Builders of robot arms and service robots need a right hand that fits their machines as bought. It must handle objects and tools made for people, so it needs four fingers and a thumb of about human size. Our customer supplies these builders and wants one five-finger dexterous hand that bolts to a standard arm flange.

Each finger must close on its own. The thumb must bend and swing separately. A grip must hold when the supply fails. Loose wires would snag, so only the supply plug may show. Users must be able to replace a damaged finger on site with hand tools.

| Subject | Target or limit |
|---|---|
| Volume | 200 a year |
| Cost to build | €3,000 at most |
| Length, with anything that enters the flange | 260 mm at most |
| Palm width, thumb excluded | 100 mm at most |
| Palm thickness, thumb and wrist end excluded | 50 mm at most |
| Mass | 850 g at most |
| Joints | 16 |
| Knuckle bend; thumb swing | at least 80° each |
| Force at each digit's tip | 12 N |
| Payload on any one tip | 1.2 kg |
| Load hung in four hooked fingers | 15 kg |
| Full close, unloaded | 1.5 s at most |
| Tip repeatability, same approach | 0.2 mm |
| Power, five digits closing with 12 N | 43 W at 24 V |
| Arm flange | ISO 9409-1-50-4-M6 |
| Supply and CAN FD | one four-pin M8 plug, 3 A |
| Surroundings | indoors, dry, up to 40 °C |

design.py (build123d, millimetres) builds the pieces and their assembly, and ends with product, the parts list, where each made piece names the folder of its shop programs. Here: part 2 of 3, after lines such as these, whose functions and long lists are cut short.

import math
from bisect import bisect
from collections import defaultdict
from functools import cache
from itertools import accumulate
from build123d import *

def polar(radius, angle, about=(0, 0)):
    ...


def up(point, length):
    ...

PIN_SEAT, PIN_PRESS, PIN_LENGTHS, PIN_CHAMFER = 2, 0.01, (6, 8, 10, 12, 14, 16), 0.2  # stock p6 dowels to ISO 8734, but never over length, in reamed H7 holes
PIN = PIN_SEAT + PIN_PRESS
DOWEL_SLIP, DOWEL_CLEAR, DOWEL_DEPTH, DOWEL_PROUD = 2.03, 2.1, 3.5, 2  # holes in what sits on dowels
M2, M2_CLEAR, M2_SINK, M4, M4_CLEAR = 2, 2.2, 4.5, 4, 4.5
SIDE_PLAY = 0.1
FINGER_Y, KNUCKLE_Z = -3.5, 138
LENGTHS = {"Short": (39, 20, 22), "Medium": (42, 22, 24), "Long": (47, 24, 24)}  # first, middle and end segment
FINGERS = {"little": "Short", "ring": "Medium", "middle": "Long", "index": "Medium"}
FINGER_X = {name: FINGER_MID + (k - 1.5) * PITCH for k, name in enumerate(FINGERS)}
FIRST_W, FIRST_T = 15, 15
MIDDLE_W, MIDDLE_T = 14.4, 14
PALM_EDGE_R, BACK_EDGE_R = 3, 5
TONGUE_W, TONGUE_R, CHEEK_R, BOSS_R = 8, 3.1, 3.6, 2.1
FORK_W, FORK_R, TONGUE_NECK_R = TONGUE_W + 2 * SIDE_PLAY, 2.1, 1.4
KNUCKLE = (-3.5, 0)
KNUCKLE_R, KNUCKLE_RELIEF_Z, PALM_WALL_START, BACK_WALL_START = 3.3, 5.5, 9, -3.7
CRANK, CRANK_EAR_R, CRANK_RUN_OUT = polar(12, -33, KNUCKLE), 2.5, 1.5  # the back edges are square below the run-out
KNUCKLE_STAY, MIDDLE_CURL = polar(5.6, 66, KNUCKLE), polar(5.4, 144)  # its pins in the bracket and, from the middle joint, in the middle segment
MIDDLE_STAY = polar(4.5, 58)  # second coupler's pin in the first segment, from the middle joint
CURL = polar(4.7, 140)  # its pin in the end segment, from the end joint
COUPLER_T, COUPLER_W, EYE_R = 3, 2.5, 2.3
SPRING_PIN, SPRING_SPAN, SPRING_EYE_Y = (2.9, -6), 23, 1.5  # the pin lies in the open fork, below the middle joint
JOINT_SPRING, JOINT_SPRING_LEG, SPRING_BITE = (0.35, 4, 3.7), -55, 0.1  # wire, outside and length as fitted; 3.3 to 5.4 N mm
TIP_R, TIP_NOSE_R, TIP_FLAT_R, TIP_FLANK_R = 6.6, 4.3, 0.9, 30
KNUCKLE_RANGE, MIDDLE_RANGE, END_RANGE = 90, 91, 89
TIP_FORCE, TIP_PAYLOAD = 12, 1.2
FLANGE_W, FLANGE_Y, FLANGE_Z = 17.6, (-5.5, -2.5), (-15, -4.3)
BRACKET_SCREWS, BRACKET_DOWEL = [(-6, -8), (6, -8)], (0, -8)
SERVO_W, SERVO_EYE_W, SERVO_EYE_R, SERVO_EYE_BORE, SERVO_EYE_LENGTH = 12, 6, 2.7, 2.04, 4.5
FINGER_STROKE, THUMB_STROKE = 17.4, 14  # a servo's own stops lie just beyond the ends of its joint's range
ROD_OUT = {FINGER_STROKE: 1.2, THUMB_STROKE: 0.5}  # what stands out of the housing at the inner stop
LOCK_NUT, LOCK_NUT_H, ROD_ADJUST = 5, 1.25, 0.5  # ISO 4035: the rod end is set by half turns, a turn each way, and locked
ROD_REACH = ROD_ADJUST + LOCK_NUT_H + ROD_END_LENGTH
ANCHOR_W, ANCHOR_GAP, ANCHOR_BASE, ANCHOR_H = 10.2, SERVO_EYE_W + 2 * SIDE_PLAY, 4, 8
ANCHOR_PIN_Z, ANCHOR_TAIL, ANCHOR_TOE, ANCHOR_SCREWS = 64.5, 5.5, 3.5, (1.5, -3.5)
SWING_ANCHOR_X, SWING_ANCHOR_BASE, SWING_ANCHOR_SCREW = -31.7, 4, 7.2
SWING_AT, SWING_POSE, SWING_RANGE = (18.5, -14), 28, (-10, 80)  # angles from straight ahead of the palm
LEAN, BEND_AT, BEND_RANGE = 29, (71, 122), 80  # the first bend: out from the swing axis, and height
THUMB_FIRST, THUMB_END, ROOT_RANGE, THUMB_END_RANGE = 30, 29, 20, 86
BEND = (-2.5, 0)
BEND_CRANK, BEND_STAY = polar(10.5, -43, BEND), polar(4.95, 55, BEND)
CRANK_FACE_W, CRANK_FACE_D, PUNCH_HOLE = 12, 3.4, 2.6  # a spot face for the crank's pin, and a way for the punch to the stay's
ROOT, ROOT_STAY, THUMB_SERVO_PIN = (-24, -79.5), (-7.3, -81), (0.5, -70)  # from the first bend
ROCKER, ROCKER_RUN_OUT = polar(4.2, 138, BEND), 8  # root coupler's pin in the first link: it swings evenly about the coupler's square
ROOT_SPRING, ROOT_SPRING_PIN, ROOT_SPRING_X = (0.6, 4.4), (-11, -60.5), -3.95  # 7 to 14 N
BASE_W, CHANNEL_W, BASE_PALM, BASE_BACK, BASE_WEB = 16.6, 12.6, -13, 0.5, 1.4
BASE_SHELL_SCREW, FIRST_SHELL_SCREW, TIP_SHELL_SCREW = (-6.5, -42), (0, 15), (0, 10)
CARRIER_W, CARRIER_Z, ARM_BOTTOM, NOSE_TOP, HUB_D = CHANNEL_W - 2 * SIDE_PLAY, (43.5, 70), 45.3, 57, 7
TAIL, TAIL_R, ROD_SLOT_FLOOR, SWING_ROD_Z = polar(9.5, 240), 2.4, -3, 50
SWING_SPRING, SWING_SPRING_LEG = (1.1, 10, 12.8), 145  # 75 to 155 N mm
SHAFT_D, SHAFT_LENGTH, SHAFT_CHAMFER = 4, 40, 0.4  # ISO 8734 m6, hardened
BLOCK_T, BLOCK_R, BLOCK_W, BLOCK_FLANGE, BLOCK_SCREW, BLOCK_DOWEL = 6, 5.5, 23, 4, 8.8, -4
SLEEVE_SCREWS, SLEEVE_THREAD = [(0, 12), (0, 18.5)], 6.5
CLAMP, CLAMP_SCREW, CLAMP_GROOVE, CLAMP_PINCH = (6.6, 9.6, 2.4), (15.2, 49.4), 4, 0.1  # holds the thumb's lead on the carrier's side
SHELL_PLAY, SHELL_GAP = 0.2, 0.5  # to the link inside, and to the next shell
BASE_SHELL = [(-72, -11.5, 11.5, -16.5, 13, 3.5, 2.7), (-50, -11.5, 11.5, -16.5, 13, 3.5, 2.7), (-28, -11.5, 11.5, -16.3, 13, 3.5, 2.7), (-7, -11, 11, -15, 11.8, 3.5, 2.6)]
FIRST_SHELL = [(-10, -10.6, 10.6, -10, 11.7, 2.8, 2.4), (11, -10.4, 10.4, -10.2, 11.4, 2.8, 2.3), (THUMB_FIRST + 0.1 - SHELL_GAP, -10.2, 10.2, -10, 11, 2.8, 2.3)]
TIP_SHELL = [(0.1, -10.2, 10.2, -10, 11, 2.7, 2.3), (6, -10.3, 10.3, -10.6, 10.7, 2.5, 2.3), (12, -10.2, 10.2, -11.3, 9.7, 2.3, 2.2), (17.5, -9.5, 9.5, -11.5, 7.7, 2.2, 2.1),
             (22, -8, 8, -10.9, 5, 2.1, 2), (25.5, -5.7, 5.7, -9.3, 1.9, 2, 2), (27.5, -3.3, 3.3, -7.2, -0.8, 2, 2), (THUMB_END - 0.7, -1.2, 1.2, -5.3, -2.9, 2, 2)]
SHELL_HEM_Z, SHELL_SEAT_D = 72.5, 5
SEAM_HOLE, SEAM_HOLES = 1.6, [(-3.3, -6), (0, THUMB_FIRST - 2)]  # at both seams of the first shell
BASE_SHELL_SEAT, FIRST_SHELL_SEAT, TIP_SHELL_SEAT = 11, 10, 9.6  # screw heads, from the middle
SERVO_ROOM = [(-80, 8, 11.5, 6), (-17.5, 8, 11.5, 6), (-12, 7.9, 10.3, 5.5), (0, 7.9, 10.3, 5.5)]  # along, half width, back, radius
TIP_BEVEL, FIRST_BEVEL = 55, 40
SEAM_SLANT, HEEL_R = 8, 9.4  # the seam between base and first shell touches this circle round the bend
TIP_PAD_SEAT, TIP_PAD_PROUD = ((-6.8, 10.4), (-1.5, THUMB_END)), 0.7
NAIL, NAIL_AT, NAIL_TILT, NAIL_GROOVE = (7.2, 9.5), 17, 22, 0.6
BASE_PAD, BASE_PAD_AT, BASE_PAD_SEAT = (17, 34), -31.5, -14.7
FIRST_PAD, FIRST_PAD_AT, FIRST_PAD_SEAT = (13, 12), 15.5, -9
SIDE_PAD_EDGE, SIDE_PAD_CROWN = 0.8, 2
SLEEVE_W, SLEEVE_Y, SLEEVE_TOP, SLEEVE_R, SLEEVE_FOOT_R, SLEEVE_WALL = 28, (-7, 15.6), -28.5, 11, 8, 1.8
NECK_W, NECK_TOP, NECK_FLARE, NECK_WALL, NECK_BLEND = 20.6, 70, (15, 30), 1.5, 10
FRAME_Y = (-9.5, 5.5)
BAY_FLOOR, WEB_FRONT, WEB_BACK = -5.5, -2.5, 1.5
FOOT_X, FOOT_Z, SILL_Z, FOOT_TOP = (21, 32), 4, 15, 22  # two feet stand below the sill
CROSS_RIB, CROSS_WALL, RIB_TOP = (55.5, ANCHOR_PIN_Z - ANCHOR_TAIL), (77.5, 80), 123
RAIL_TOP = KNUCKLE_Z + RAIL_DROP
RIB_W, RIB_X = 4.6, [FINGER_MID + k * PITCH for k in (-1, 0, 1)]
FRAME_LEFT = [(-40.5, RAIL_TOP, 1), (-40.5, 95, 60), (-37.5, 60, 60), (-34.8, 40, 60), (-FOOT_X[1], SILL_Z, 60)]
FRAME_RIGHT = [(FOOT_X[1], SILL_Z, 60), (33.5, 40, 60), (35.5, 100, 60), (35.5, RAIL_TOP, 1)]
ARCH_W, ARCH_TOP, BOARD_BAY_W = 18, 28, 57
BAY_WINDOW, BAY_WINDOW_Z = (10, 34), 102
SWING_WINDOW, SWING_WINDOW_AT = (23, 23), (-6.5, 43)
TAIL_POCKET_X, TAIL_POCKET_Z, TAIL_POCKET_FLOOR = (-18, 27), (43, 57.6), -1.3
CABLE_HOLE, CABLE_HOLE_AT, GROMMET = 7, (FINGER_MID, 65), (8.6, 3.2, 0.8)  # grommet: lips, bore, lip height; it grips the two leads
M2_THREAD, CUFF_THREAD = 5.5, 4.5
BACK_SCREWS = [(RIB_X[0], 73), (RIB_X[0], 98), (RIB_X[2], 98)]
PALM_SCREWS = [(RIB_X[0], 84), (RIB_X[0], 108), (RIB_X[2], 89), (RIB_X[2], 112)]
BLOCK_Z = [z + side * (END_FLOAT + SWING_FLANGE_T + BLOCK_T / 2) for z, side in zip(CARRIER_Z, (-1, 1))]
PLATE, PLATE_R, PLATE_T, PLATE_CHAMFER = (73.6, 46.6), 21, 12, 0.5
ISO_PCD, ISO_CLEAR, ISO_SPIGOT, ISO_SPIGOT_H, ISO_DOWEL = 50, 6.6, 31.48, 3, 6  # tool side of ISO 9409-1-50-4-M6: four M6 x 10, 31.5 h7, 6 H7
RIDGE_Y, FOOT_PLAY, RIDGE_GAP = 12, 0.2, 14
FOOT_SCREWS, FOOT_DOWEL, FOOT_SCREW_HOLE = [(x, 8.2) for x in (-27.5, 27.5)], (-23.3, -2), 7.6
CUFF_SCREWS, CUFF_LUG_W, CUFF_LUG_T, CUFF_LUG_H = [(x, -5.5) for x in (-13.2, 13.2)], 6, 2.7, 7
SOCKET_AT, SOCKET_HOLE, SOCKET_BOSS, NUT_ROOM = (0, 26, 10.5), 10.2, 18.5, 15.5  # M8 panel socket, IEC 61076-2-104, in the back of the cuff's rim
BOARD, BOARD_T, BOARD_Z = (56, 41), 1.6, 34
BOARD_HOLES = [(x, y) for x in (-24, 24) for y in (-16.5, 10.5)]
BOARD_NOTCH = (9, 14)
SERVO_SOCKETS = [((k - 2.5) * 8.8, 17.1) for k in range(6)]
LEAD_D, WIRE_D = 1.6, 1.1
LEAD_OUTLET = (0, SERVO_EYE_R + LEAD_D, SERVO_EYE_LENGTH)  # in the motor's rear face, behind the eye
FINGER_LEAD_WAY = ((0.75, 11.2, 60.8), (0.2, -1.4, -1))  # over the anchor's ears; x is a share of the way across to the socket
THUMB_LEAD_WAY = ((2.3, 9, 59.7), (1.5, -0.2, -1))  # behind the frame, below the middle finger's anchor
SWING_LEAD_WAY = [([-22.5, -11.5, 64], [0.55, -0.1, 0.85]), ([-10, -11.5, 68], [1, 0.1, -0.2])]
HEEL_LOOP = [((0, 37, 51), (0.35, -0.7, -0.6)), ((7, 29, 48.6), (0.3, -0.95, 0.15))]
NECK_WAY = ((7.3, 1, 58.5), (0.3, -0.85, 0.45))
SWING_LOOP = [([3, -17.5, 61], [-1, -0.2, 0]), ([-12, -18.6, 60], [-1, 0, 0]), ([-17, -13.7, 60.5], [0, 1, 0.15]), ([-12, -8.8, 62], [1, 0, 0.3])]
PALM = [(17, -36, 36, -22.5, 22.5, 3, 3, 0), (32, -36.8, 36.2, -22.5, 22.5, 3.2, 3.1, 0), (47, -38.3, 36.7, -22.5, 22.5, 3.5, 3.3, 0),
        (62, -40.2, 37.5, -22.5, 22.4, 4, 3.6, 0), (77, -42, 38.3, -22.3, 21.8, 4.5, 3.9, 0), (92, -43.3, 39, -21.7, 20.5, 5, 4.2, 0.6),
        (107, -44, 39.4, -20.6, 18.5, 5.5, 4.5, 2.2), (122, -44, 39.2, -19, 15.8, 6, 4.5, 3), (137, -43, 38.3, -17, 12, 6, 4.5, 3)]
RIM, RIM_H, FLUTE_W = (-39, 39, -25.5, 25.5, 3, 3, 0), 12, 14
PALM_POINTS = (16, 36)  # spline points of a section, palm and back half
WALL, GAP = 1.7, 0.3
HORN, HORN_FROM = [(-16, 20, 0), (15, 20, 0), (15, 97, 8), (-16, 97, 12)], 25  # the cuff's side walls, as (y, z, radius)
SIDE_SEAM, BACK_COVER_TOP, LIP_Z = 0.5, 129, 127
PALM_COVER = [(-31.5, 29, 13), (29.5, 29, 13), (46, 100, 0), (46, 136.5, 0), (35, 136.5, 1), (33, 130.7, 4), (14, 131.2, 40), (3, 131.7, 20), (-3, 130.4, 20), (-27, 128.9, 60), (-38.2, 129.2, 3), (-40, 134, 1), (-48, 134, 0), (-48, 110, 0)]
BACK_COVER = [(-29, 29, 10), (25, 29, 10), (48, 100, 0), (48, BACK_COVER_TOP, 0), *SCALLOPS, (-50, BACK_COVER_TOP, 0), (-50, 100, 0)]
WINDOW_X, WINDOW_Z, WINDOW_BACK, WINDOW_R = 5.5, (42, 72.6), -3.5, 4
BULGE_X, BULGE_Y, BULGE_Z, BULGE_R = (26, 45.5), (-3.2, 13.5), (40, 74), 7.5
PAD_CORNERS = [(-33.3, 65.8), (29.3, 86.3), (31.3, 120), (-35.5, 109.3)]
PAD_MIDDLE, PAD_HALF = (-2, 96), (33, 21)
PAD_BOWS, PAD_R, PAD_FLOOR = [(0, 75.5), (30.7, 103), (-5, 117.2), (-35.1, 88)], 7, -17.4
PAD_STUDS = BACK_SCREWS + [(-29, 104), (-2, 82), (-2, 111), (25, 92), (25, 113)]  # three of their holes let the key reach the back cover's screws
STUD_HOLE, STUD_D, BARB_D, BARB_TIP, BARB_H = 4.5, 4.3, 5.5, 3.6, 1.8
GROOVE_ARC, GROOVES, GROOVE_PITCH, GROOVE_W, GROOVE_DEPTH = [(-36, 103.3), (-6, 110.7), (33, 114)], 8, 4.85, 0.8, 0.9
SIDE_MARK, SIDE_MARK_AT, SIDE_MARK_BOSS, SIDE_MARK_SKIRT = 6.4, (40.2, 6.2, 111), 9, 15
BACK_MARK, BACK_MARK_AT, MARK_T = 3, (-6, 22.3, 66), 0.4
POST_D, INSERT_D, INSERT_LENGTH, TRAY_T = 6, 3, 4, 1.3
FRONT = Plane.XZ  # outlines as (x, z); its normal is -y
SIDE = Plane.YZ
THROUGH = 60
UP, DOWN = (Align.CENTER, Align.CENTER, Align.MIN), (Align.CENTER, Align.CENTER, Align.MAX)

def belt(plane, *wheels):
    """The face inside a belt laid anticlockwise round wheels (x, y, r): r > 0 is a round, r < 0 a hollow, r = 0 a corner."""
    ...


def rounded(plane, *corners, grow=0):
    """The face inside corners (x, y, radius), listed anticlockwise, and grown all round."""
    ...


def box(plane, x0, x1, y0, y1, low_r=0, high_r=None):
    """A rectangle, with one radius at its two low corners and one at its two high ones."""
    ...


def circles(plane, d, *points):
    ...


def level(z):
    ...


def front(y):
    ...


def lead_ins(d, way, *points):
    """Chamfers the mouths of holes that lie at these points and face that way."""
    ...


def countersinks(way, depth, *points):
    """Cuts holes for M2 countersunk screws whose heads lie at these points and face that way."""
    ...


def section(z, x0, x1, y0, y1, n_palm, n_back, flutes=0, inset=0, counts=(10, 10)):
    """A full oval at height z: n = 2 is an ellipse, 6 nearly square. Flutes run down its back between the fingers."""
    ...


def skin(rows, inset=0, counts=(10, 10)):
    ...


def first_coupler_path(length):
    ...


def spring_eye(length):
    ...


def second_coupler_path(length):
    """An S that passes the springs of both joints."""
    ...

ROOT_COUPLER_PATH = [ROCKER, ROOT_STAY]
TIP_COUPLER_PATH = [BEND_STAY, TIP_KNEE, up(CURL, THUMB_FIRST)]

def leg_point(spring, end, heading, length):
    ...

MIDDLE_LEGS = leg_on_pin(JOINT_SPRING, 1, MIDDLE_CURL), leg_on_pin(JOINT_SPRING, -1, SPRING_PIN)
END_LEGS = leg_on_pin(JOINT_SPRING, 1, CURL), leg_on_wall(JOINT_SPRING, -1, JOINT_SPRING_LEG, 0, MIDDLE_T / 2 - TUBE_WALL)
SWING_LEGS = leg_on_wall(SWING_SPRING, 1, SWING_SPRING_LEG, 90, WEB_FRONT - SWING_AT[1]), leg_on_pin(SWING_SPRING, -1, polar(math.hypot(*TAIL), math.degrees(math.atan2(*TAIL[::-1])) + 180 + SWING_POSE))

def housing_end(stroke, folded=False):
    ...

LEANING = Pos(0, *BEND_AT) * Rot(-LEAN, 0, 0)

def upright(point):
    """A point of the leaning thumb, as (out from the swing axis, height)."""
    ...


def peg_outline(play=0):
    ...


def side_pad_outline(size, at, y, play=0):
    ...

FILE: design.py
def make_thumb_base_shell():
    half = BASE_W / 2 + SHELL_PLAY
    with BuildPart() as shell:
        add(skin(BASE_SHELL))
        split(bisect_by=Plane(LEANING.inverse() * Pos(0, 0, SHELL_HEM_Z)))
        split(bisect_by=Plane((0, *polar(HEEL_R + SHELL_GAP, SEAM_SLANT - 90, BEND)), z_dir=(0, *polar(1, SEAM_SLANT - 90))))
        extrude(box(level(-80), -half, half, BASE_PALM - SHELL_PLAY, 4, 0, 0.5), 80, mode=Mode.SUBTRACT)
        rooms = [box(level(z), -wide, wide, 0, back, 0, r) for z, wide, back, r in SERVO_ROOM]
        loft(rooms, ruled=True, mode=Mode.SUBTRACT)
        extrude(side_pad_outline(BASE_PAD, BASE_PAD_AT, BASE_PAD_SEAT, GAP), 5, mode=Mode.SUBTRACT)
        for side in (1, -1):
            extrude(circles(SIDE.offset(side * BASE_W / 2), SHELL_SEAT_D, BASE_SHELL_SCREW), side * 2 * SHELL_PLAY)  # bears on the link
            countersinks((side, 0, 0), 4, (side * BASE_SHELL_SEAT, *BASE_SHELL_SCREW))
    return shell.part


def make_thumb_first_shell():
    top, half = THUMB_FIRST, FIRST_W / 2 + SHELL_PLAY
    with BuildPart() as shell:
        add(skin(FIRST_SHELL))
        outline = belt(SIDE, (*BEND, HEEL_R), (*polar(18, SEAM_SLANT, polar(HEEL_R, SEAM_SLANT - 90, BEND)), 0), (15, top + 1, 0), (1.5, top + 1, 0), (*polar(18, 180 + FIRST_BEVEL, (0, top)), 0))
        extrude(outline, 15, both=True, mode=Mode.INTERSECT)
        extrude(box(level(-12), -half, half, -half, half, PALM_EDGE_R + SHELL_PLAY, BACK_EDGE_R + SHELL_PLAY), top + 20, mode=Mode.SUBTRACT)
        extrude(box(SIDE, -20, BEND[0], -12, ROCKER_RUN_OUT), half, both=True, mode=Mode.SUBTRACT)  # room for the base link as the thumb bends
        extrude(box(level(BACK_WALL_START), -FORK_W / 2 - SHELL_PLAY, FORK_W / 2 + SHELL_PLAY, 0, half + SHELL_GAP), -10, mode=Mode.SUBTRACT)  # and for the rod end
        extrude(side_pad_outline(FIRST_PAD, FIRST_PAD_AT, FIRST_PAD_SEAT, GAP), 5, mode=Mode.SUBTRACT)
        extrude(circles(SIDE, SEAM_HOLE, *SEAM_HOLES), 15, both=True, mode=Mode.SUBTRACT)
        extrude(circles(SIDE.offset(-FIRST_W / 2), SHELL_SEAT_D, FIRST_SHELL_SCREW), -2 * SHELL_PLAY)
        countersinks((-1, 0, 0), 4, (-FIRST_SHELL_SEAT, *FIRST_SHELL_SCREW))
    return shell.part


def tip_pad_room():
    (y0, z0), (y1, z1) = TIP_PAD_SEAT
    return rounded(SIDE, (-20, z0, 0), (y0, z0, 0), (2 * y1 - y0, 2 * z1 - z0, 0), (-20, 2 * z1 - z0, 0))


def make_thumb_tip_shell():
    with BuildPart() as groove:
        with BuildSketch(Plane((0, 0, NAIL_AT), x_dir=(1, 0, 0), z_dir=(0, *polar(1, NAIL_TILT)))):
            Ellipse(*NAIL)
            Ellipse(NAIL[0] - NAIL_GROOVE, NAIL[1] - NAIL_GROOVE, mode=Mode.SUBTRACT)
        extrude(amount=15)
        add(skin(TIP_SHELL, inset=NAIL_GROOVE), mode=Mode.SUBTRACT)
    with BuildPart() as shell:
        add(skin(TIP_SHELL))
        add(groove.part, mode=Mode.SUBTRACT)
        extrude(rounded(SIDE, (-20, -1, 0), (0.8, -1, 0), (*polar(20, 180 - TIP_BEVEL), 0)), 15, both=True, mode=Mode.SUBTRACT)
        extrude(tip_pad_room(), 15, both=True, mode=Mode.SUBTRACT)
        extrude(circles(SIDE, 2 * CHEEK_R + 3, (0, 0)), FIRST_W / 2 + SHELL_PLAY, both=True, mode=Mode.SUBTRACT)
        extrude(peg_outline(SHELL_PLAY / 2), TONGUE_W / 2 + SHELL_PLAY / 2, both=True, mode=Mode.SUBTRACT)
        extrude(circles(SIDE.offset(-TONGUE_W / 2), SHELL_SEAT_D, TIP_SHELL_SCREW), -2 * SHELL_PLAY)
        countersinks((-1, 0, 0), 6, (-TIP_SHELL_SEAT, *TIP_SHELL_SCREW))
    return shell.part


def make_thumb_tip_pad():
    rows = [(z + TIP_PAD_PROUD * (z / THUMB_END) ** 6, *rest) for z, *rest in TIP_SHELL]
    with BuildPart() as pad:
        add(skin(rows, inset=-TIP_PAD_PROUD))
        extrude(tip_pad_room(), 15, both=True, mode=Mode.INTERSECT)
    return pad.part


def side_pad(size):
    """A crowned pad that lies on y = 0 and looks to -y."""
    with BuildPart() as pad:
        with BuildSketch():
            with BuildLine():
                half = size[0] / 2 + 0.1
                Polyline((-half, -SIDE_PAD_EDGE), (-half, 0), (half, 0), (half, -SIDE_PAD_EDGE))
                ThreePointArc((half, -SIDE_PAD_EDGE), (0, -SIDE_PAD_CROWN), (-half, -SIDE_PAD_EDGE))
            make_face()
        extrude(amount=size[1], both=True)
        extrude(side_pad_outline(size, 0, 0), 5, both=True, mode=Mode.INTERSECT)
    return pad.part


def make_thumb_base_pad():
    return side_pad(BASE_PAD)


def make_thumb_first_pad():
    return side_pad(FIRST_PAD)


def sleeve_body(wall, neck_wall):
    """The sleeve's outside or, with its walls, the room in it, which is open toward the palm and upward."""
    half, neck, bottom, beyond = SLEEVE_W / 2 - wall, NECK_W / 2 - neck_wall, CARRIER_Z[0] + wall, 10 * bool(wall)
    with BuildPart() as body:
        extrude(box(Plane(LEANING).offset(SLEEVE_TOP + beyond), -half, half, -80, SLEEVE_Y[1] - wall, 0, SLEEVE_R - wall), -130)
        if not wall:
            chamfer(body.faces().sort_by(Axis(Plane(LEANING).origin, Plane(LEANING).z_dir))[-1].edges().sort_by(Axis.Y)[1:], 1)
        split(bisect_by=level(bottom))
        fillet(body.faces().sort_by(Axis.Z)[0].edges().sort_by(Axis.Y)[1:], SLEEVE_FOOT_R - wall)
        flare = [(neck, -beyond, 0), (neck, NECK_FLARE[0], 15), (half + 0.3, NECK_FLARE[1], 15), (half + 0.3, 100, 0)]
        extrude(rounded(Plane.XY, *flare, *[(-x, y, r) for x, y, r in flare[::-1]]), 150, mode=Mode.INTERSECT)
    return body.part


def make_thumb_sleeve():
    with BuildPart() as sleeve:
        add(sleeve_body(0, 0))
        add(sleeve_body(SLEEVE_WALL, NECK_WALL), mode=Mode.SUBTRACT)
        out, high = upright((SLEEVE_Y[0], THUMB_FIRST))
        throat = (out - (high - NECK_TOP) * math.tan(math.radians(LEAN)), NECK_TOP, NECK_BLEND)
        extrude(rounded(SIDE, (-5, NECK_TOP, 0), throat, (out, high, 0), (-5, high, 0)), SLEEVE_W, both=True, mode=Mode.SUBTRACT)
        extrude(box(level(CARRIER_Z[0] - 1), -CARRIER_W / 2 - 0.4, CARRIER_W / 2 + 0.4, -5, CARRIER_W / 2 + 2.2, 2), 5, mode=Mode.SUBTRACT)
        countersinks((0, 0, -1), 3, *[(*p, CARRIER_Z[0]) for p in SLEEVE_SCREWS])
    return sleeve.part


# ---- Frame, wrist plate and board
BOARD_PLACE = Location(Plane((0, FRAME_Y[1], BOARD_Z), x_dir=(-1, 0, 0), z_dir=(0, 1, 0)))
BOARD_SCREWS = [(-x, BOARD_Z + y) for x, y in BOARD_HOLES]
BLOCK_SCREWS = [(SWING_AT[0] + side * BLOCK_SCREW, z) for z in BLOCK_Z for side in (-1, 1)]
SWING_ANCHOR_SCREWS = [(SWING_ANCHOR_X, SWING_ROD_Z + side * SWING_ANCHOR_SCREW) for side in (-1, 1)]
SWING_DOWELS = [(SWING_AT[0] + side * BLOCK_DOWEL, z) for side, z in zip((1, -1), BLOCK_Z)] + [(SWING_ANCHOR_X, SWING_ROD_Z)]
RAIL_SCREWS = [(finger + x, KNUCKLE_Z + z) for finger in FINGER_X.values() for x, z in BRACKET_SCREWS]
RAIL_DOWELS = [(finger + BRACKET_DOWEL[0], KNUCKLE_Z + BRACKET_DOWEL[1]) for finger in FINGER_X.values()]
ANCHOR_HOLES = [(finger, ANCHOR_PIN_Z + z) for finger in FINGER_X.values() for z in ANCHOR_SCREWS]


def make_palm_frame():
    depth, edge, r = FRAME_Y[1] - FRAME_Y[0], 50, 3.1
    ribs = [-edge, *RIB_X, edge]
    with BuildPart() as frame:
        foot = [(ARCH_W / 2, ARCH_TOP, 6), (ARCH_W / 2, SILL_Z, 0), (FOOT_X[0], SILL_Z, r), (FOOT_X[0], FOOT_Z, 0), (FOOT_X[1], FOOT_Z, 0)]
        extrude(rounded(front(FRAME_Y[1]), *FRAME_LEFT, *[(-x, z, radius) for x, z, radius in foot[::-1]], *foot, *FRAME_RIGHT), depth)
        extrude(box(front(WEB_FRONT), -edge, edge, FOOT_TOP, CROSS_WALL[0]), depth, mode=Mode.SUBTRACT)  # bay of the thumb swing
        extrude(box(front(TAIL_POCKET_FLOOR), *TAIL_POCKET_X, *TAIL_POCKET_Z, r), depth, mode=Mode.SUBTRACT)
        (_, low), (x, high) = sorted(p for p in BOARD_SCREWS if p[0] > 0)  # lobes for the board's screws; the lower ones run on into the feet
        side = [(FOOT_X[0], 0, 0), (FOOT_X[0], low + 3, 2.9), (BOARD_BAY_W / 2, low + 3, FORK_R),
                (BOARD_BAY_W / 2, high - 3, FORK_R), (x - 3, high - 3, 2.9), (x - 3, high + 3, 2.9), (BOARD_BAY_W / 2, high + 3, FORK_R)]
        side.append((BOARD_BAY_W / 2, CROSS_RIB[0], r))
        extrude(rounded(front(WEB_BACK), *side, *[(-x, z, radius) for x, z, radius in side[::-1]]), -depth, mode=Mode.SUBTRACT)
        for left, right in ((ribs[0], ribs[1]), (ribs[1], ribs[3]), (ribs[3], ribs[4])):  # seats of the anchors
            extrude(box(front(WEB_BACK), left + RIB_W / 2, right - RIB_W / 2, CROSS_RIB[1], CROSS_WALL[1] + r, FORK_R, 0), -depth, mode=Mode.SUBTRACT)
        for left, right in zip(ribs, ribs[1:]):  # bays of the servos
            extrude(box(front(BAY_FLOOR), left + RIB_W / 2, right - RIB_W / 2, CROSS_WALL[1], RAIL_TOP + 1, r, 0), -depth, mode=Mode.SUBTRACT)
        extrude(box(front(BAY_FLOOR), -edge, edge, RIB_TOP, RAIL_TOP + 1), -depth, mode=Mode.SUBTRACT)
        with BuildSketch(FRONT):
            with Locations(*[(x, BAY_WINDOW_Z) for x in FINGER_X.values()]):
                RectangleRounded(*BAY_WINDOW, 4)
            with Locations(SWING_WINDOW_AT):
                RectangleRounded(*SWING_WINDOW, 4)
        extrude(amount=depth, both=True, mode=Mode.SUBTRACT)
        for d, points in ((M2, BLOCK_SCREWS + SWING_ANCHOR_SCREWS + RAIL_SCREWS), (PIN_SEAT, RAIL_DOWELS + SWING_DOWELS), (M2_CLEAR, BACK_SCREWS), (CABLE_HOLE, [CABLE_HOLE_AT]), (M4, FOOT_SCREWS)):
            extrude(circles(FRONT, d, *points), depth, both=True, mode=Mode.SUBTRACT)
        extrude(circles(front(FRAME_Y[1]), M2, *BOARD_SCREWS), M2_THREAD, mode=Mode.SUBTRACT)
        extrude(circles(front(FRAME_Y[0]), M2, *PALM_SCREWS), -M2_THREAD, mode=Mode.SUBTRACT)
        countersinks((0, -1, 0), depth, *[(x, WEB_FRONT, z) for x, z in ANCHOR_HOLES])
        lead_ins(PIN_SEAT, (0, -1, 0), *[(x, FRAME_Y[0], z) for x, z in RAIL_DOWELS], *[(x, WEB_FRONT, z) for x, z in SWING_DOWELS])
        extrude(circles(level(SILL_Z), M2, *CUFF_SCREWS), CUFF_THREAD, mode=Mode.SUBTRACT)
        extrude(circles(level(FOOT_Z), DOWEL_CLEAR, FOOT_DOWEL), DOWEL_DEPTH, mode=Mode.SUBTRACT)
        lead_ins(DOWEL_CLEAR, (0, 0, -1), (*FOOT_DOWEL, FOOT_Z))
    return frame.part


ISO_BOLTS = [polar(ISO_PCD / 2, 45 + 90 * k) for k in range(4)]
ISO_DOWEL_AT = (ISO_PCD / 2, 0)


def plate_outline(grow=0):
    with BuildSketch() as outline:
        RectangleRounded(PLATE[0] + 2 * grow, PLATE[1] + 2 * grow, PLATE_R + grow)
    return outline.sketch


def make_wrist_plate():
    """Its origin is the middle of the face that lies on the arm's flange."""
    with BuildPart() as plate:
        extrude(plate_outline(), PLATE_T)
        with BuildSketch(level(FOOT_Z)):
            for span in ((-THROUGH, -RIDGE_Y), (FRAME_Y[0] - FOOT_PLAY, FRAME_Y[1]), (RIDGE_Y, THROUGH)):
                add(box(Plane.XY, -THROUGH, THROUGH, *span))
            add(box(Plane.XY, -RIDGE_GAP / 2, RIDGE_GAP / 2, 0, THROUGH))  # for the socket's wires
        extrude(amount=PLATE_T, mode=Mode.SUBTRACT)
        chamfer(plate.edges().group_by(Axis.Z)[-1], PLATE_CHAMFER)
        Cylinder(ISO_SPIGOT / 2, ISO_SPIGOT_H, align=DOWN)
        chamfer(plate.edges().group_by(Axis.Z)[0], PLATE_CHAMFER)
        for d, points in ((ISO_CLEAR, ISO_BOLTS), (ISO_DOWEL, [ISO_DOWEL_AT]), (PIN_SEAT, [FOOT_DOWEL])):
            extrude(circles(Plane.XY, d, *points), FOOT_Z, mode=Mode.SUBTRACT)
            lead_ins(d, (0, 0, -1), *[(*p, 0) for p in points])
        extrude(circles(FRONT, M4_CLEAR, *FOOT_SCREWS), -THROUGH, mode=Mode.SUBTRACT)
    return plate.part


def board_outline():
    x, y, notch = BOARD[0] / 2, BOARD[1] / 2, BOARD_NOTCH[0] / 2
    return rounded(Plane.XY, (-x, -y, 2), (-notch, -y, 1), (-notch, BOARD_NOTCH[1] - y, 2), (notch, BOARD_NOTCH[1] - y, 2), (notch, -y, 1), (x, -y, 2), (x, y, 2), (-x, y, 2))


def make_control_board():
    with BuildPart() as board:
        extrude(board_outline(), BOARD_T)
        extrude(circles(Plane.XY, M2_CLEAR, *BOARD_HOLES), BOARD_T, mode=Mode.SUBTRACT)
    return board.part


# ---- Cuff, covers and palm pad, all cut from one skin
@cache
def palm_skin(inset=0):
    past = bool(inset)
    return skin([(z + past * ((z == PALM[-1][0]) - (z == PALM[0][0])), *rest) for z, *rest in PALM], inset, counts=PALM_POINTS)


@cache
def cover_room(side, grow=0):
    """All that belongs to the palm cover (side -1) or to the back cover (side 1)."""
    with BuildPart() as room:
        extrude(rounded(front(SIDE_SEAM + side * (GAP / 2 - grow)), *(BACK_COVER if side > 0 else PALM_COVER), grow=grow), -side * 30)
        lobe = circles(SIDE.offset(HORN_FROM), SIDE_MARK_SKIRT + GAP * (2 - side), SIDE_MARK_AT[1:])  # the seam bows round the side mark
        extrude(lobe, THROUGH, mode=Mode.ADD if side > 0 else Mode.SUBTRACT)
        for way in (1, -1):
            extrude(rounded(SIDE.offset(way * HORN_FROM), *HORN, grow=-grow), way * THROUGH, mode=Mode.SUBTRACT)
    return room.part


def thumb_window():
    return box(front(WINDOW_BACK), WINDOW_X, THROUGH, *WINDOW_Z, WINDOW_R)


def bulge(inset):
    with BuildPart() as hump:
        extrude(box(level(BULGE_Z[0] + inset), BULGE_X[0] + inset, BULGE_X[1] - inset, BULGE_Y[0] + inset, BULGE_Y[1] - inset), BULGE_Z[1] - BULGE_Z[0] - 2 * inset)
        fillet(hump.edges(), BULGE_R - inset)
    return hump.part


NUT_SEAT = PLATE[1] / 2 + GAP


def make_cuff():
    waist = PALM[0][0]
    with BuildPart() as cuff:
        add(palm_skin())
        split(bisect_by=level(HORN[2][1] - GAP - 0.01), keep=Keep.BOTTOM)
        add(cover_room(-1, GAP), mode=Mode.SUBTRACT)
        add(cover_room(1, GAP), mode=Mode.SUBTRACT)
        add(bulge(0))
        add(palm_skin(WALL), mode=Mode.SUBTRACT)
        add(bulge(WALL), mode=Mode.SUBTRACT)
        extrude(thumb_window(), 30, mode=Mode.SUBTRACT)
        with BuildPart():  # the stepped rim round the wrist plate
            add(Solid.make_loft([section(0, *RIM, counts=PALM_POINTS), section(RIM_H, *RIM, counts=PALM_POINTS), section(*PALM[0], inset=-0.1, counts=PALM_POINTS)], ruled=True))
            extrude(Face(section(*PALM[0], inset=WALL + 0.1, counts=PALM_POINTS)), waist, both=True, mode=Mode.SUBTRACT)
            extrude(circles(front(SOCKET_AT[1]), SOCKET_BOSS, SOCKET_AT[::2]), 5)
            extrude(plate_outline(GAP), PLATE_T + SIDE_PLAY, mode=Mode.SUBTRACT)
        extrude(circles(front(NUT_SEAT), NUT_ROOM, SOCKET_AT[::2]), 8, mode=Mode.SUBTRACT)
        extrude(circles(FRONT, SOCKET_HOLE, SOCKET_AT[::2]), -THROUGH, mode=Mode.SUBTRACT)
        extrude(circles(FRONT, FOOT_SCREW_HOLE, *FOOT_SCREWS), -THROUGH, mode=Mode.SUBTRACT)
        for x, y in CUFF_SCREWS:  # lugs under the frame's sill
            low, wall = SILL_Z - CUFF_LUG_T, PALM[0][3] + WALL - 0.3
            lug = rounded(SIDE.offset(x), (wall, low, 0), (y + CUFF_LUG_W / 2, low, 0), (y + CUFF_LUG_W / 2, SILL_Z, 0), (FRAME_Y[0] - GAP, SILL_Z, 0), (wall, low + CUFF_LUG_H, 0))
            extrude(lug, CUFF_LUG_W / 2, both=True)
        extrude(circles(level(SILL_Z), M2_CLEAR, *CUFF_SCREWS), -CUFF_LUG_T, mode=Mode.SUBTRACT)
    return cuff.part


def pad_outline(y, grow=0):
    with BuildSketch(front(y)) as outline:
        with BuildLine():
            for side in zip(PAD_CORNERS, PAD_BOWS, PAD_CORNERS[1:] + PAD_CORNERS):
                ThreePointArc(*[tuple(v + (v - middle) * grow / half for v, middle, half in zip(p, PAD_MIDDLE, PAD_HALF)) for p in side])
        make_face()
        fillet(outline.vertices(), PAD_R + grow)
    return outline.sketch


def make_palm_cover():
    with BuildPart() as room:
        add(palm_skin(WALL))
        extrude(pad_outline(PAD_FLOOR + TRAY_T, 1.5), 10, dir=(0, -1, 0), mode=Mode.SUBTRACT)  # tray of the pad
        extrude(circles(front(FRAME_Y[0]), POST_D, *PALM_SCREWS), 10, mode=Mode.SUBTRACT)
        extrude(box(front(FINGER_Y + KNUCKLE[0] + FLANGE_Y[0] - 0.5), -THROUGH, THROUGH, LIP_Z, KNUCKLE_Z + 2), 10, mode=Mode.SUBTRACT)  # lip before the knuckles
    with BuildPart() as cover:
        add(palm_skin())
        add(cover_room(-1), mode=Mode.INTERSECT)
        add(room.part, mode=Mode.SUBTRACT)
        extrude(thumb_window(), 30, mode=Mode.SUBTRACT)
        extrude(pad_outline(PAD_FLOOR, 2 * GAP), 10, dir=(0, -1, 0), mode=Mode.SUBTRACT)
        countersinks((0, -1, 0), 10, *[(x, PAD_FLOOR + 0.1, z) for x, z in PALM_SCREWS])
        extrude(circles(front(PAD_FLOOR), STUD_HOLE, *PAD_STUDS), -2 * TRAY_T, mode=Mode.SUBTRACT)
    return cover.part

def make_palm_pad():
    with BuildPart() as grooves:
        with BuildSketch(front(PAD_FLOOR)):
            for k in range(GROOVES):
                with BuildLine():
                    upper, lower = ([up(p, side * GROOVE_W / 2 - k * GROOVE_PITCH) for p in GROOVE_ARC] for side in (1, -1))
                    ThreePointArc(*lower)
                    Line(lower[-1], upper[-1])
                    ThreePointArc(*upper[::-1])
                    Line(upper[0], lower[0])
                make_face()
        extrude(amount=10, dir=(0, -1, 0))
        extrude(pad_outline(PAD_FLOOR + 1, -1.5), 12, dir=(0, -1, 0), mode=Mode.INTERSECT)
        add(palm_skin(GROOVE_DEPTH), mode=Mode.SUBTRACT)
    with BuildPart() as pad:
        extrude(pad_outline(PAD_FLOOR), 10, dir=(0, -1, 0))
        add(palm_skin(), mode=Mode.INTERSECT)
        add(grooves.part, mode=Mode.SUBTRACT)
        extrude(circles(front(PAD_FLOOR), STUD_D, *PAD_STUDS), -TRAY_T)
        with Locations(*[Plane((x, PAD_FLOOR + TRAY_T, z), z_dir=(0, 1, 0)) for x, z in PAD_STUDS]):
            Cone(BARB_D / 2, BARB_TIP / 2, BARB_H, align=UP)
    return pad.part


def make_back_cover():
    side_mark, back_mark = SIDE.offset(SIDE_MARK_AT[0]), front(BACK_MARK_AT[1] - MARK_T)
    with BuildPart() as room:
        add(palm_skin(WALL))
        extrude(circles(front(FRAME_Y[1]), POST_D, *BACK_SCREWS), -20, mode=Mode.SUBTRACT)
    with BuildPart() as cover:
        add(palm_skin())
        add(cover_room(1), mode=Mode.INTERSECT)
        with Locations(Plane(SIDE_MARK_AT, z_dir=(1, 0, 0))):
            Cone(SIDE_MARK_SKIRT / 2, SIDE_MARK_BOSS / 2, 4, align=DOWN)
        add(room.part, mode=Mode.SUBTRACT)
        extrude(circles(side_mark, SIDE_MARK + GAP, SIDE_MARK_AT[1:]), -MARK_T, mode=Mode.SUBTRACT)
        extrude(circles(back_mark, BACK_MARK + GAP, BACK_MARK_AT[::2]), -2, mode=Mode.SUBTRACT)
        extrude(circles(front(FRAME_Y[1]), INSERT_D, *BACK_SCREWS), -INSERT_LENGTH - 2.5, mode=Mode.SUBTRACT)
    return cover.part


# ---- Bought parts
PANEL_THREAD, PANEL_PITCH, PANEL_FLANGE, PANEL_FACE, PANEL_TAIL, PANEL_CUP = 10, 0.75, 13, 3, 12, 3
PANEL_CONTACTS = [polar(1.75, 45 + 90 * k) for k in range(4)]
SH_SOCKET, PICO_SOCKET = (6, 4.25, 2.9, 2.6), (11.95, 7.6, 2, 4.15)  # JST SH and Molex Pico-Lock 2.0, 4 ways: wide, deep, high, mouth from the origin
PLUG_WALL, PLUG_GRIP, PLUG_BITE = 0.5, 2, 0.02


def screw(d, length, head_d, head_h, key):
    """A countersunk screw has no head height."""
    with BuildPart() as fastener:
        Cylinder(d / 2, length, align=DOWN)
        chamfer(fastener.faces().sort_by(Axis.Z)[0].edges(), d / 10)
        if head_h:
            Cylinder(head_d / 2, head_h, align=UP)
            chamfer(fastener.faces().sort_by(Axis.Z)[-1].edges(), head_h / 10)
        else:
            Cone(d / 2, head_d / 2, (head_d - d) / 2, align=DOWN)
        with BuildSketch(level(head_h)):
            RegularPolygon(key / 2, 6, major_radius=False)
        extrude(amount=-d / 2, mode=Mode.SUBTRACT)
    return fastener.part


def dowel(length, d=PIN, bevel=PIN_CHAMFER):
    with BuildPart() as pin:
        Cylinder(d / 2, length, align=UP)
        chamfer(pin.edges().filter_by(GeomType.CIRCLE), bevel)
    return pin.part


def nut(flats, thread, height):
    with BuildPart() as part:
        with BuildSketch():
            RegularPolygon(flats / 2, 6, major_radius=False)
            Circle(thread / 2, mode=Mode.SUBTRACT)
        extrude(amount=height)
    return part.part


def ring(outside, bore, height, align=UP):
    with BuildPart() as part:
        Cylinder(outside / 2, height, align=align)
        if bore:
            Hole(bore / 2)
    return part.part


def make_grommet():
    lips, bore, lip = GROMMET
    with BuildPart() as grommet:
        add(ring(CABLE_HOLE, bore, WEB_BACK - WEB_FRONT))
        with Locations((0, 0, -lip), (0, 0, WEB_BACK - WEB_FRONT)):
            add(ring(lips, bore, lip))
    return grommet.part


def make_panel_socket():
    with BuildPart() as shell:
        Cylinder(PANEL_THREAD / 2, PANEL_TAIL, align=DOWN)
        Cylinder(PANEL_FLANGE / 2, PANEL_FACE, align=UP)
        chamfer(shell.faces().sort_by(Axis.Z)[-1].edges(), 0.4)
        extrude(circles(level(PANEL_FACE), 8, (0, 0)) - circles(level(PANEL_FACE), 5.4, (0, 0)), -7, mode=Mode.SUBTRACT)
        extrude(circles(level(PANEL_FACE), 1, *PANEL_CONTACTS), -7, mode=Mode.SUBTRACT)
        extrude(circles(level(-PANEL_TAIL), 1.4, *PANEL_CONTACTS), -PANEL_CUP)  # solder cups
    return shell.part


def plug_nose(size, bite=0):
    """What enters the socket, with the notched corner that keys it."""
    wide, _, high, mouth = size
    half, top = wide / 2 - PLUG_WALL + bite, high - PLUG_WALL
    return rounded(front(mouth), (-half, PLUG_WALL, 0), (half, PLUG_WALL, 0), (half, top - 0.4, 0), (half - 1, top - 0.4, 0), (half - 1, top, 0), (-half, top, 0))


def board_socket(size):
    """It stands on z = 0, with its mouth to +y."""
    wide, deep, high, mouth = size
    with BuildPart() as socket:
        extrude(box(Plane.XY, -wide / 2, wide / 2, mouth - deep, mouth), high)
        extrude(plug_nose(size), deep - 1.2, mode=Mode.SUBTRACT)
    return socket.part


def cable_plug(size):
    wide, deep, high, mouth = size
    with BuildPart() as plug:
        extrude(plug_nose(size, PLUG_BITE), deep - 1.2)
        extrude(box(front(mouth), -wide / 2 + 0.2, wide / 2 - 0.2, 0.3, high - 0.2), -PLUG_GRIP)
    return plug.part


# ---- Where each copy stands, what moves with what, and the order of assembly
PLACES, BODIES, JOINS, JOINTS, LOOPS, DRIVES, SPRINGS, CABLES, TOOLS = defaultdict(list), defaultdict(list, palm=[]), [], [], [], [], [], [], []
# A servo: brushless motor 12 x 22, 7 W, 43000 rpm; gears 36 : 1, 80 %; screw of 0.8 lead, 35 %. That is 16 mm/s unloaded, 2.5 mN m for 200 N and 3.8 for 300 N.
# Its driver takes 0.4 A at most, which moves 200 N at 9 mm/s; the screw holds either force without current.
SERVO_FORCE, SERVO_SPEED, SERVO_AMPS = (200, 300), 16, 0.4  # N, rated and peak; mm/s
# The rod's arm, and degrees a second over the whole range. Knuckle and bend are rated straight, where a tip's load asks most: 12 N takes 185 N in the middle
# finger's rod, with couplers, springs and pin friction. The swing is rated at its shortest arm: 1.2 kg across the thumb takes 190 N.
KNUCKLE_DRIVE, BEND_DRIVE, SWING_DRIVE = (9.4, 85), (8.2, 95), (6.5, 105)
ALONG_X, FLAT_TO_SIDE = Rot(0, 90, 0), Location(SIDE.offset(-COUPLER_T / 2))
HERE, ON_SPIGOT = Location(), Pos(0, 0, ISO_SPIGOT_H)  # the hand stands on its spigot


def put(piece, body, place):
    PLACES[piece].append(ON_SPIGOT * place)
    BODIES[body].append(name := f"{piece}-{len(PLACES[piece])}")
    return name


def point(place, x=0, y=0, z=0):
    return [round(v, 4) for v in (ON_SPIGOT * place * Pos(x, y, z)).position]


def way(place, x, y, z):
    return [round(v, 5) for v in (place * Pos(x, y, z)).position - place.position]


def step(place, direction, travel, *copies):
    return {"put": list(copies), "from": way(place, *direction), "travel": travel}


def moved(place, copy, *moves):
    """A step of several straight moves, listed from the copy's place outward."""
    return {"put": [copy], "path": [way(place, *move) for move in moves]}


def group(name, *steps):
    return {"group": name, "steps": list(steps)}


def facing(at, direction):
    return Location(Plane(at, z_dir=direction))


def pin_in(holder, body, place, at, length, width):
    """Presses a pin along x into a holder of that width, until the ram lands on the holder's face; gives the step."""
    pin = put(f"Pin {length}", body, place * Pos(width / 2 - length, *at) * ALONG_X)
    JOINS.append([pin, holder, "press"])
    return step(place, (1, 0, 0), 25, pin)


def bushed(name, piece, body, place, *seats, bush_piece="Joint bush", lying=HERE, spring=None):
    """A piece with its bushes pressed in flush, as a group; a spring is laid in its slot first, and caught by the bush. Gives the copy and the group."""
    copy, steps = put(piece, body, place * lying), [step(place, (0, 0, -1), 15, spring)] if spring else []
    for seat in seats:
        steps.append(step(place, (math.copysign(1, seat[0]), 0, 0), 14, sleeve := put(bush_piece, body, place * Pos(*seat) * ALONG_X)))
        JOINS.append([sleeve, copy, "press"])
    return copy, group(name, {"put": [copy]}, *steps)


def torsion(piece, size, legs, place, body, *bodies):
    """A torsion spring that rides on the body, with its legs on the two bodies."""
    copy = put(piece, body, place)
    start, end = ([on, point(place, *leg_point(size, side, *leg))] for on, side, leg in zip(bodies, (1, -1), legs))
    SPRINGS.append({"copy": copy, "from": start, "to": end})
    return copy


def extension(piece, body, place, x, start, end):
    """An extension spring from (body, point) to (body, point); its loops are opened to hook it."""
    (y0, z0), (y1, z1) = start[1], end[1]
    copy = put(piece, body, place * Pos(x, y0, z0) * Rot(math.degrees(math.atan2(y0 - y1, z1 - z0)), 0, 0))
    SPRINGS.append({"copy": copy, "from": [start[0], point(place, x, y0, z0)], "to": [end[0], point(place, x, y1, z1)]})
    return {"put": [copy], "in_place": "opened"}


def hinge(name, on, moves, place, at, travel=None):
    JOINTS.append({"name": name, "type": "hinge", "on": on, "moves": moves, "at": point(place, 0, *at), "axis": way(place, 1, 0, 0), **({"range": list(travel)} if travel else {})})


def link(name, piece, place, path, on, to):
    """A coupler that hinges on one body and is pinned to another."""
    hinge(name, on, name, place, path[0])
    LOOPS.append({"between": [name, to], "at": point(place, 0, *path[-1]), "axis": way(place, 1, 0, 0)})
    return bushed(name, piece, name, place, (0, *path[0]), (0, *path[-1]), bush_piece="Eye bush", lying=FLAT_TO_SIDE)[1]


def servo(name, kind, place, rear, crank, on, to, joint, arm, speed, stroke, folded=False):
    """A servo between two pins (y, z) of that place; gives its own place and its steps."""
    length, closed, moves = math.dist(rear, crank), housing_end(stroke, folded) + ROD_OUT[stroke] + ROD_REACH, f"{name} rod"
    own = place * Pos(0, *rear) * Rot(math.degrees(math.atan2(rear[0] - crank[0], crank[1] - rear[1])), 0, 0)
    case, rod = put(f"{kind} case", f"{name} servo", own), put(f"{kind} rod", moves, own * Pos(0, 0, length - ROD_REACH))
    lock_nut = put("Lock nut", moves, own * Pos(0, 0, length - ROD_REACH + ROD_ADJUST))
    _, end = bushed(f"{name} rod end", "Rod end", moves, own * Pos(0, 0, length), (0, 0, 0))
    hinge(f"{name} servo", on, f"{name} servo", own, (0, 0))
    JOINTS.append({"name": moves, "type": "slide", "on": f"{name} servo", "moves": moves, "at": point(own, z=length - ROD_REACH), "axis": way(own, 0, 0, 1), "range": [round(closed + out - length, 2) for out in (0, stroke)]})
    LOOPS.append({"between": [moves, to], "at": point(own, z=length), "axis": way(own, 1, 0, 0)})
    rated, peak = (round(force * arm / 1000, 2) for force in SERVO_FORCE)
    DRIVES.append({"joint": joint, "by": [case, rod], "rated": rated, "peak": peak, "speed": speed, "brake": False})
    return own, [end, {"put": [case, rod]}, step(own, (0, 0, 1), 8, lock_nut), step(own, (0, 0, 1), 8, f"@{name} rod end")]


def screws(piece, body, direction, *points, place=HERE, travel=25):
    return step(place, direction, travel, *[put(piece, body, place * facing(p, direction)) for p in points])


def lead(socket, *through):
    """A servo's four-core lead, ending in its plug on the board."""
    x, y = SERVO_SOCKETS[socket]
    CABLES.append({"d": LEAD_D, "finish": "black rubber", "through": [*through, ["palm", point(BOARD_PLACE, x, y + SH_SOCKET[3] + PLUG_GRIP, BOARD_T + SH_SOCKET[2] / 2), [0, 0, -1]]]})


def through_grommet(side, approach):
    x, z = CABLE_HOLE_AT[0] + side * LEAD_D / 2, CABLE_HOLE_AT[1]
    return [["palm", point(HERE, *at), along] for at, along in (*approach, ([x, WEB_FRONT - 1, z], [0, 1, 0]), ([x, WEB_BACK + 1.5, z], [0, 1, -0.1]))]


def finger(name, socket):
    size, x = FINGERS[name], FINGER_X[name]
    first_length, middle_length, end_length = LENGTHS[size]
    tip_size = "Short" if size == "Short" else "Long"
    first, middle, end = (f"{name} {part}" for part in ("first", "middle", "end"))
    base = Pos(x, FINGER_Y, KNUCKLE_Z)
    second, third, knuckle = base * Pos(0, 0, first_length), base * Pos(0, 0, first_length + middle_length), base * Pos(0, *KNUCKLE)
    hinge(f"{name} knuckle", "palm", first, base, KNUCKLE, (0, KNUCKLE_RANGE))
    hinge(f"{name} middle joint", first, middle, second, (0, 0), (0, MIDDLE_RANGE))
    hinge(f"{name} end joint", middle, end, third, (0, 0), (0, END_RANGE))
    bracket, bracket_group = bushed(f"{name} bracket", "Knuckle bracket", "palm", knuckle, (0, 0, 0))
    first_copy = put(f"{size} first segment", first, base)
    middle_spring = torsion("Middle spring", JOINT_SPRING, MIDDLE_LEGS, second * Location(SIDE), middle, middle, first)
    end_spring = torsion("End spring", JOINT_SPRING, END_LEGS, third * Location(SIDE), end, end, middle)
    middle_copy, middle_group = bushed(middle, f"{size} middle segment", middle, second, (0, 0, 0), spring=middle_spring)
    end_copy, end_group = bushed(end, f"{tip_size} end segment", end, third, (0, 0, 0), spring=end_spring)
    end_group["steps"].append(step(base, (0, -1, 0), 10, pad := put(f"{tip_size} fingertip pad", end, third)))
    JOINS.append([pad, end_copy, "glue"])
    TOOLS.append({"on": pad, "at": point(third, 0, -TIP_NOSE_R, end_length - TIP_NOSE_R), "payload_kg": TIP_PAYLOAD})
    lower = link(f"{name} first coupler", f"{size} first coupler", base, first_coupler_path(first_length), "palm", middle)
    upper = link(f"{name} second coupler", f"{size} second coupler", second, second_coupler_path(middle_length), first, end)
    spring = extension("Finger spring", first, base, 0, (f"{name} first coupler", spring_eye(first_length)), (first, up(SPRING_PIN, first_length)))
    lower["steps"].append(spring)  # its free hook is drawn over the pin through the open fork, before the middle segment goes on
    rear = (WEB_BACK + ANCHOR_H - FINGER_Y, ANCHOR_PIN_Z - KNUCKLE_Z)
    own, drive = servo(name, "Servo", base, rear, CRANK, "palm", first, f"{name} knuckle", *KNUCKLE_DRIVE, FINGER_STROKE)
    anchor = put("Servo anchor", "palm", base * Pos(0, *rear))
    across, ((share, *at), (slope, *along)) = -SERVO_SOCKETS[socket][0] - x, FINGER_LEAD_WAY
    lead(socket, [f"{name} servo", point(own, *LEAD_OUTLET), way(own, 0, 0, -1)], ["palm", point(HERE, x + share * across, *at), way(HERE, slope * across, *along)])
    return [
        bracket_group, lower, middle_group, upper, end_group, drive[0],
        group(f"{name} drive", *drive[1:], step(base, (0, 0, -1), 15, anchor), pin_in(anchor, "palm", base, rear, 10, ANCHOR_W)),
        group(f"{name} first", {"put": [first_copy]}, pin_in(first_copy, first, second, SPRING_PIN, 14, FIRST_W)),
        group(f"{name} tip", {"put": [f"@{end}"]}, step(base, (0, -1, 0), 15, f"@{name} second coupler"), pin_in(end_copy, end, third, CURL, 8, TONGUE_W)),
        group(f"{name} finger", {"put": [f"@{name} bracket"]},
              step(base, (0, 0, 1), 12, f"@{name} first coupler"), pin_in(bracket, "palm", base, KNUCKLE_STAY, 8, TONGUE_W),
              moved(base, f"@{name} first", (0, -1, 0), (0, 0, 70)), pin_in(first_copy, first, base, KNUCKLE, 14, FIRST_W),
              step(base, (0, 0, 1), 20, f"@{middle}"), pin_in(first_copy, first, second, (0, 0), 14, FIRST_W), pin_in(middle_copy, middle, second, MIDDLE_CURL, 8, TONGUE_W),
              step(base, (0, 0, 1), 40, f"@{name} tip"), pin_in(middle_copy, middle, third, (0, 0), 14, MIDDLE_W), pin_in(first_copy, first, second, MIDDLE_STAY, 14, FIRST_W),
              step(own, (0, 0, -1), 12, f"@{name} drive"), pin_in(first_copy, first, base, CRANK, 14, FIRST_W)),
        step(base, (0, 0, 1), 90, f"@{name} finger"),
        dowelled(FINGER_Y + KNUCKLE[0] + FLANGE_Y[0], 6, (x + BRACKET_DOWEL[0], KNUCKLE_Z + BRACKET_DOWEL[1])),  # flush with the bracket
        screws("Sunk screw 6", "palm", (0, -1, 0), *[(sx, FLANGE_Y[0], sz) for sx, sz in BRACKET_SCREWS], place=knuckle),
        screws("Sunk screw 8", "palm", (0, -1, 0), *[(x, WEB_FRONT, ANCHOR_PIN_Z + z) for z in ANCHOR_SCREWS]),
    ]


def dowelled(start, length, *points):
    """Presses dowels into the frame from the palm side; gives the step."""
    pins = [put(f"Pin {length}", "palm", facing((x, start, z), (0, 1, 0))) for x, z in points]
    JOINS.extend([pin, "Palm frame-1", "press"] for pin in pins)
    return step(HERE, (0, -1, 0), 12, *pins)


SWUNG = Pos(*SWING_AT, 0) * Rot(0, 0, 180 + SWING_POSE)
THUMB = SWUNG * LEANING
THUMB_TIP = THUMB * Pos(0, 0, THUMB_FIRST)


def thumb_swing():
    JOINTS.append({"name": "thumb swing", "type": "hinge", "on": "palm", "moves": "thumb carrier", "at": point(HERE, *SWING_AT, SWING_ROD_Z), "axis": [0, 0, 1], "range": [end - SWING_POSE for end in SWING_RANGE]})
    seats = [(side * (CARRIER_W - COUPLER_T) / 2, *upright(ROOT)) for side in (1, -1)]
    carrier, carrier_group = bushed("carrier", "Thumb carrier", "thumb carrier", SWUNG, *seats, bush_piece="Eye bush")
    shaft = put("Swing shaft", "thumb carrier", SWUNG * Pos(0, 0, (sum(CARRIER_Z) - SHAFT_LENGTH) / 2))
    JOINS.append([shaft, carrier, "press"])
    flat = Location(Plane((0, 0, SWING_ROD_Z), x_dir=(0, 0, -1), z_dir=(1, 0, 0)))  # x down the pins, y to the back, z to the thumb
    rear, tail = (WEB_FRONT - ANCHOR_H, SWING_ANCHOR_X), point(SWUNG, *TAIL)[1::-1]
    own, drive = servo("swing", "Swing servo", flat, rear, tail, "palm", "thumb carrier", "thumb swing", *SWING_DRIVE, THUMB_STROKE, folded=True)
    anchor = put("Swing anchor", "palm", flat * Pos(0, *rear) * Rot(0, 0, 180))
    tail_pin = put("Pin 16", "thumb carrier", SWUNG * Pos(*TAIL, CARRIER_Z[0]))  # flush below; above, it takes the spring's leg
    JOINS.append([tail_pin, carrier, "press"])
    spring = torsion("Swing spring", SWING_SPRING, SWING_LEGS, Pos(*SWING_AT, NOSE_TOP + SWING_SPRING[2] / 2), "thumb carrier", "palm", "thumb carrier")
    blocks, fitting = [], []
    for side, z in zip((-1, 1), BLOCK_Z):
        mouth = Pos(*SWING_AT, z - side * BLOCK_T / 2) * Rot(0, 90 + 90 * side, 0)
        block, sleeve = put("Bearing block", "palm", mouth), put("Swing bush", "palm", mouth)
        JOINS.append([sleeve, block, "press"])
        blocks.append(group(f"block {side + 2}", {"put": [block]}, step(mouth, (0, 0, 1), 8, sleeve)))
        fitting.append(step(mouth, (0, 0, -1), 10, f"@block {side + 2}"))
    lead(3, ["swing servo", point(own, -SERVO_W / 2, 0, 7), way(own, -1, 0, 0)], *through_grommet(-1, SWING_LEAD_WAY))
    return [carrier_group, drive[0], *blocks,
            group("swing drive", *drive[1:], step(flat, (0, 0, -1), 12, anchor), pin_in(anchor, "palm", flat, rear, 10, ANCHOR_W)),
            group("swivel", {"put": ["@carrier"]}, step(SWUNG, (0, 0, -1), 45, shaft), step(flat, (0, 1, 0), 15, "@swing drive"), step(SWUNG, (0, 0, -1), 20, tail_pin),
                  step(SWUNG, (0, 0, 1), 25, spring), *fitting),
            step(HERE, (0, -1, 0), 30, "@swivel"),
            screws("Cap screw 8", "palm", (0, -1, 0), *[(x, WEB_FRONT - BLOCK_FLANGE, z) for x, z in BLOCK_SCREWS]),
            screws("Cap screw 8", "palm", (0, -1, 0), *[(x, WEB_FRONT - SWING_ANCHOR_BASE, z) for x, z in SWING_ANCHOR_SCREWS])]


def thumb():
    base, first, end = "thumb base", "thumb first", "thumb end"
    hinge("thumb root", "thumb carrier", base, THUMB, ROOT, (0, ROOT_RANGE))
    hinge("thumb bend", base, first, THUMB, BEND, (0, BEND_RANGE))
    hinge("thumb end joint", first, end, THUMB_TIP, (0, 0), (0, THUMB_END_RANGE))
    base_link, base_group = bushed(base, "Thumb base link", base, THUMB, (0, *BEND))
    first_link = put("Thumb first link", first, THUMB)
    end_spring = torsion("End spring", JOINT_SPRING, END_LEGS, THUMB_TIP * Location(SIDE), end, end, first)
    end_link, end_group = bushed(end, "Thumb end link", end, THUMB_TIP, (0, 0, 0), spring=end_spring)
    base_group["steps"].append(pin_in(base_link, base, THUMB, ROOT_SPRING_PIN, 16, BASE_W))
    rocker = link("thumb root coupler", "Thumb root coupler", THUMB, ROOT_COUPLER_PATH, first, "thumb carrier")
    curler = link("thumb tip coupler", "Thumb tip coupler", THUMB, TIP_COUPLER_PATH, base, end)
    own, drive = servo("thumb", "Thumb servo", THUMB, THUMB_SERVO_PIN, BEND_CRANK, base, first, "thumb bend", *BEND_DRIVE, THUMB_STROKE)
    skins = []
    for part, body, place, seats, pad_place in (
            ("base", base, THUMB, [("Sunk screw 5", side, BASE_SHELL_SEAT, BASE_SHELL_SCREW) for side in (1, -1)], Pos(0, BASE_PAD_SEAT, BASE_PAD_AT)),
            ("first", first, THUMB, [("Sunk screw 6", -1, FIRST_SHELL_SEAT, FIRST_SHELL_SCREW)], Pos(0, FIRST_PAD_SEAT, FIRST_PAD_AT)),
            ("tip", end, THUMB_TIP, [("Sunk screw 10", -1, TIP_SHELL_SEAT, TIP_SHELL_SCREW)], HERE)):
        shell, pad = put(f"Thumb {part} shell", body, place), put(f"Thumb {part} pad", body, place * pad_place)
        JOINS.append([pad, shell, "glue"])
        skins += [step(THUMB, (0, 0, 1), 130, shell), *[screws(piece, body, (side, 0, 0), (side * x, *at), place=place) for piece, side, x, at in seats], step(THUMB, (0, -1, 0), 6, pad)]
    TOOLS.append({"on": pad, "at": point(THUMB_TIP, 0, -10, THUMB_END - 8), "payload_kg": TIP_PAYLOAD})
    clamp = SWUNG * Pos(CARRIER_W / 2, *CLAMP_SCREW)
    groove = [((CARRIER_W / 2 + LEAD_D / 2, CLAMP_SCREW[0] + side * CLAMP[0] / 2, CLAMP_SCREW[1] + CLAMP_GROOVE), (0, -1, 0)) for side in (1, -1)]
    outlet = ["thumb servo", point(own, *LEAD_OUTLET), way(own, 0, 0, -1)]
    lead(2, outlet, *[["thumb carrier", point(SWUNG, *at), way(SWUNG, *along)] for at, along in (*HEEL_LOOP, *groove, NECK_WAY)], *through_grommet(1, SWING_LOOP),
         ["palm", point(HERE, *THUMB_LEAD_WAY[0]), way(HERE, *THUMB_LEAD_WAY[1])])
    return [base_group, end_group, rocker, curler, drive[0], group("thumb drive", *drive[1:]),
            group("thumb tip", {"put": [f"@{end}"]}, step(THUMB, (0, -1, 0), 15, "@thumb tip coupler"), pin_in(end_link, end, THUMB_TIP, CURL, 8, TONGUE_W)),
            group(first, {"put": [first_link]}, step(THUMB, (0, 0, 1), 45, "@thumb tip"), pin_in(first_link, first, THUMB_TIP, (0, 0), 14, FIRST_W)),
            group("thumb", {"put": [f"@{base}"]}, step(THUMB, (0, 0, 1), 95, "@thumb root coupler"),
                  step(THUMB, (0, 1, 0), 25, "@thumb drive"), pin_in(base_link, base, THUMB, THUMB_SERVO_PIN, 16, BASE_W),
                  step(THUMB, (0, 0, 1), 25, f"@{first}"), *[pin_in(first_link, first, THUMB, at, 14, FIRST_W) for at in (BEND, ROCKER)],
                  pin_in(base_link, base, THUMB, BEND_STAY, 8, TONGUE_W), pin_in(first_link, first, THUMB, BEND_CRANK, 12, CRANK_FACE_W), *skins),
            step(SWUNG, (0, 1, 0.3), 40, "@thumb"), pin_in(base_link, base, THUMB, ROOT, 16, BASE_W), pin_in("Thumb carrier-1", "thumb carrier", THUMB, ROOT_STAY, 12, CARRIER_W),
            extension("Root spring", base, THUMB, ROOT_SPRING_X, ("thumb carrier", ROOT_STAY), (base, ROOT_SPRING_PIN)),
            step(SWUNG, (1, 0, 0), 8, put("Lead clamp", "thumb carrier", clamp)), screws("Sunk screw 6", "thumb carrier", (1, 0, 0), (CLAMP[2], 0, 0), place=clamp, travel=10)]
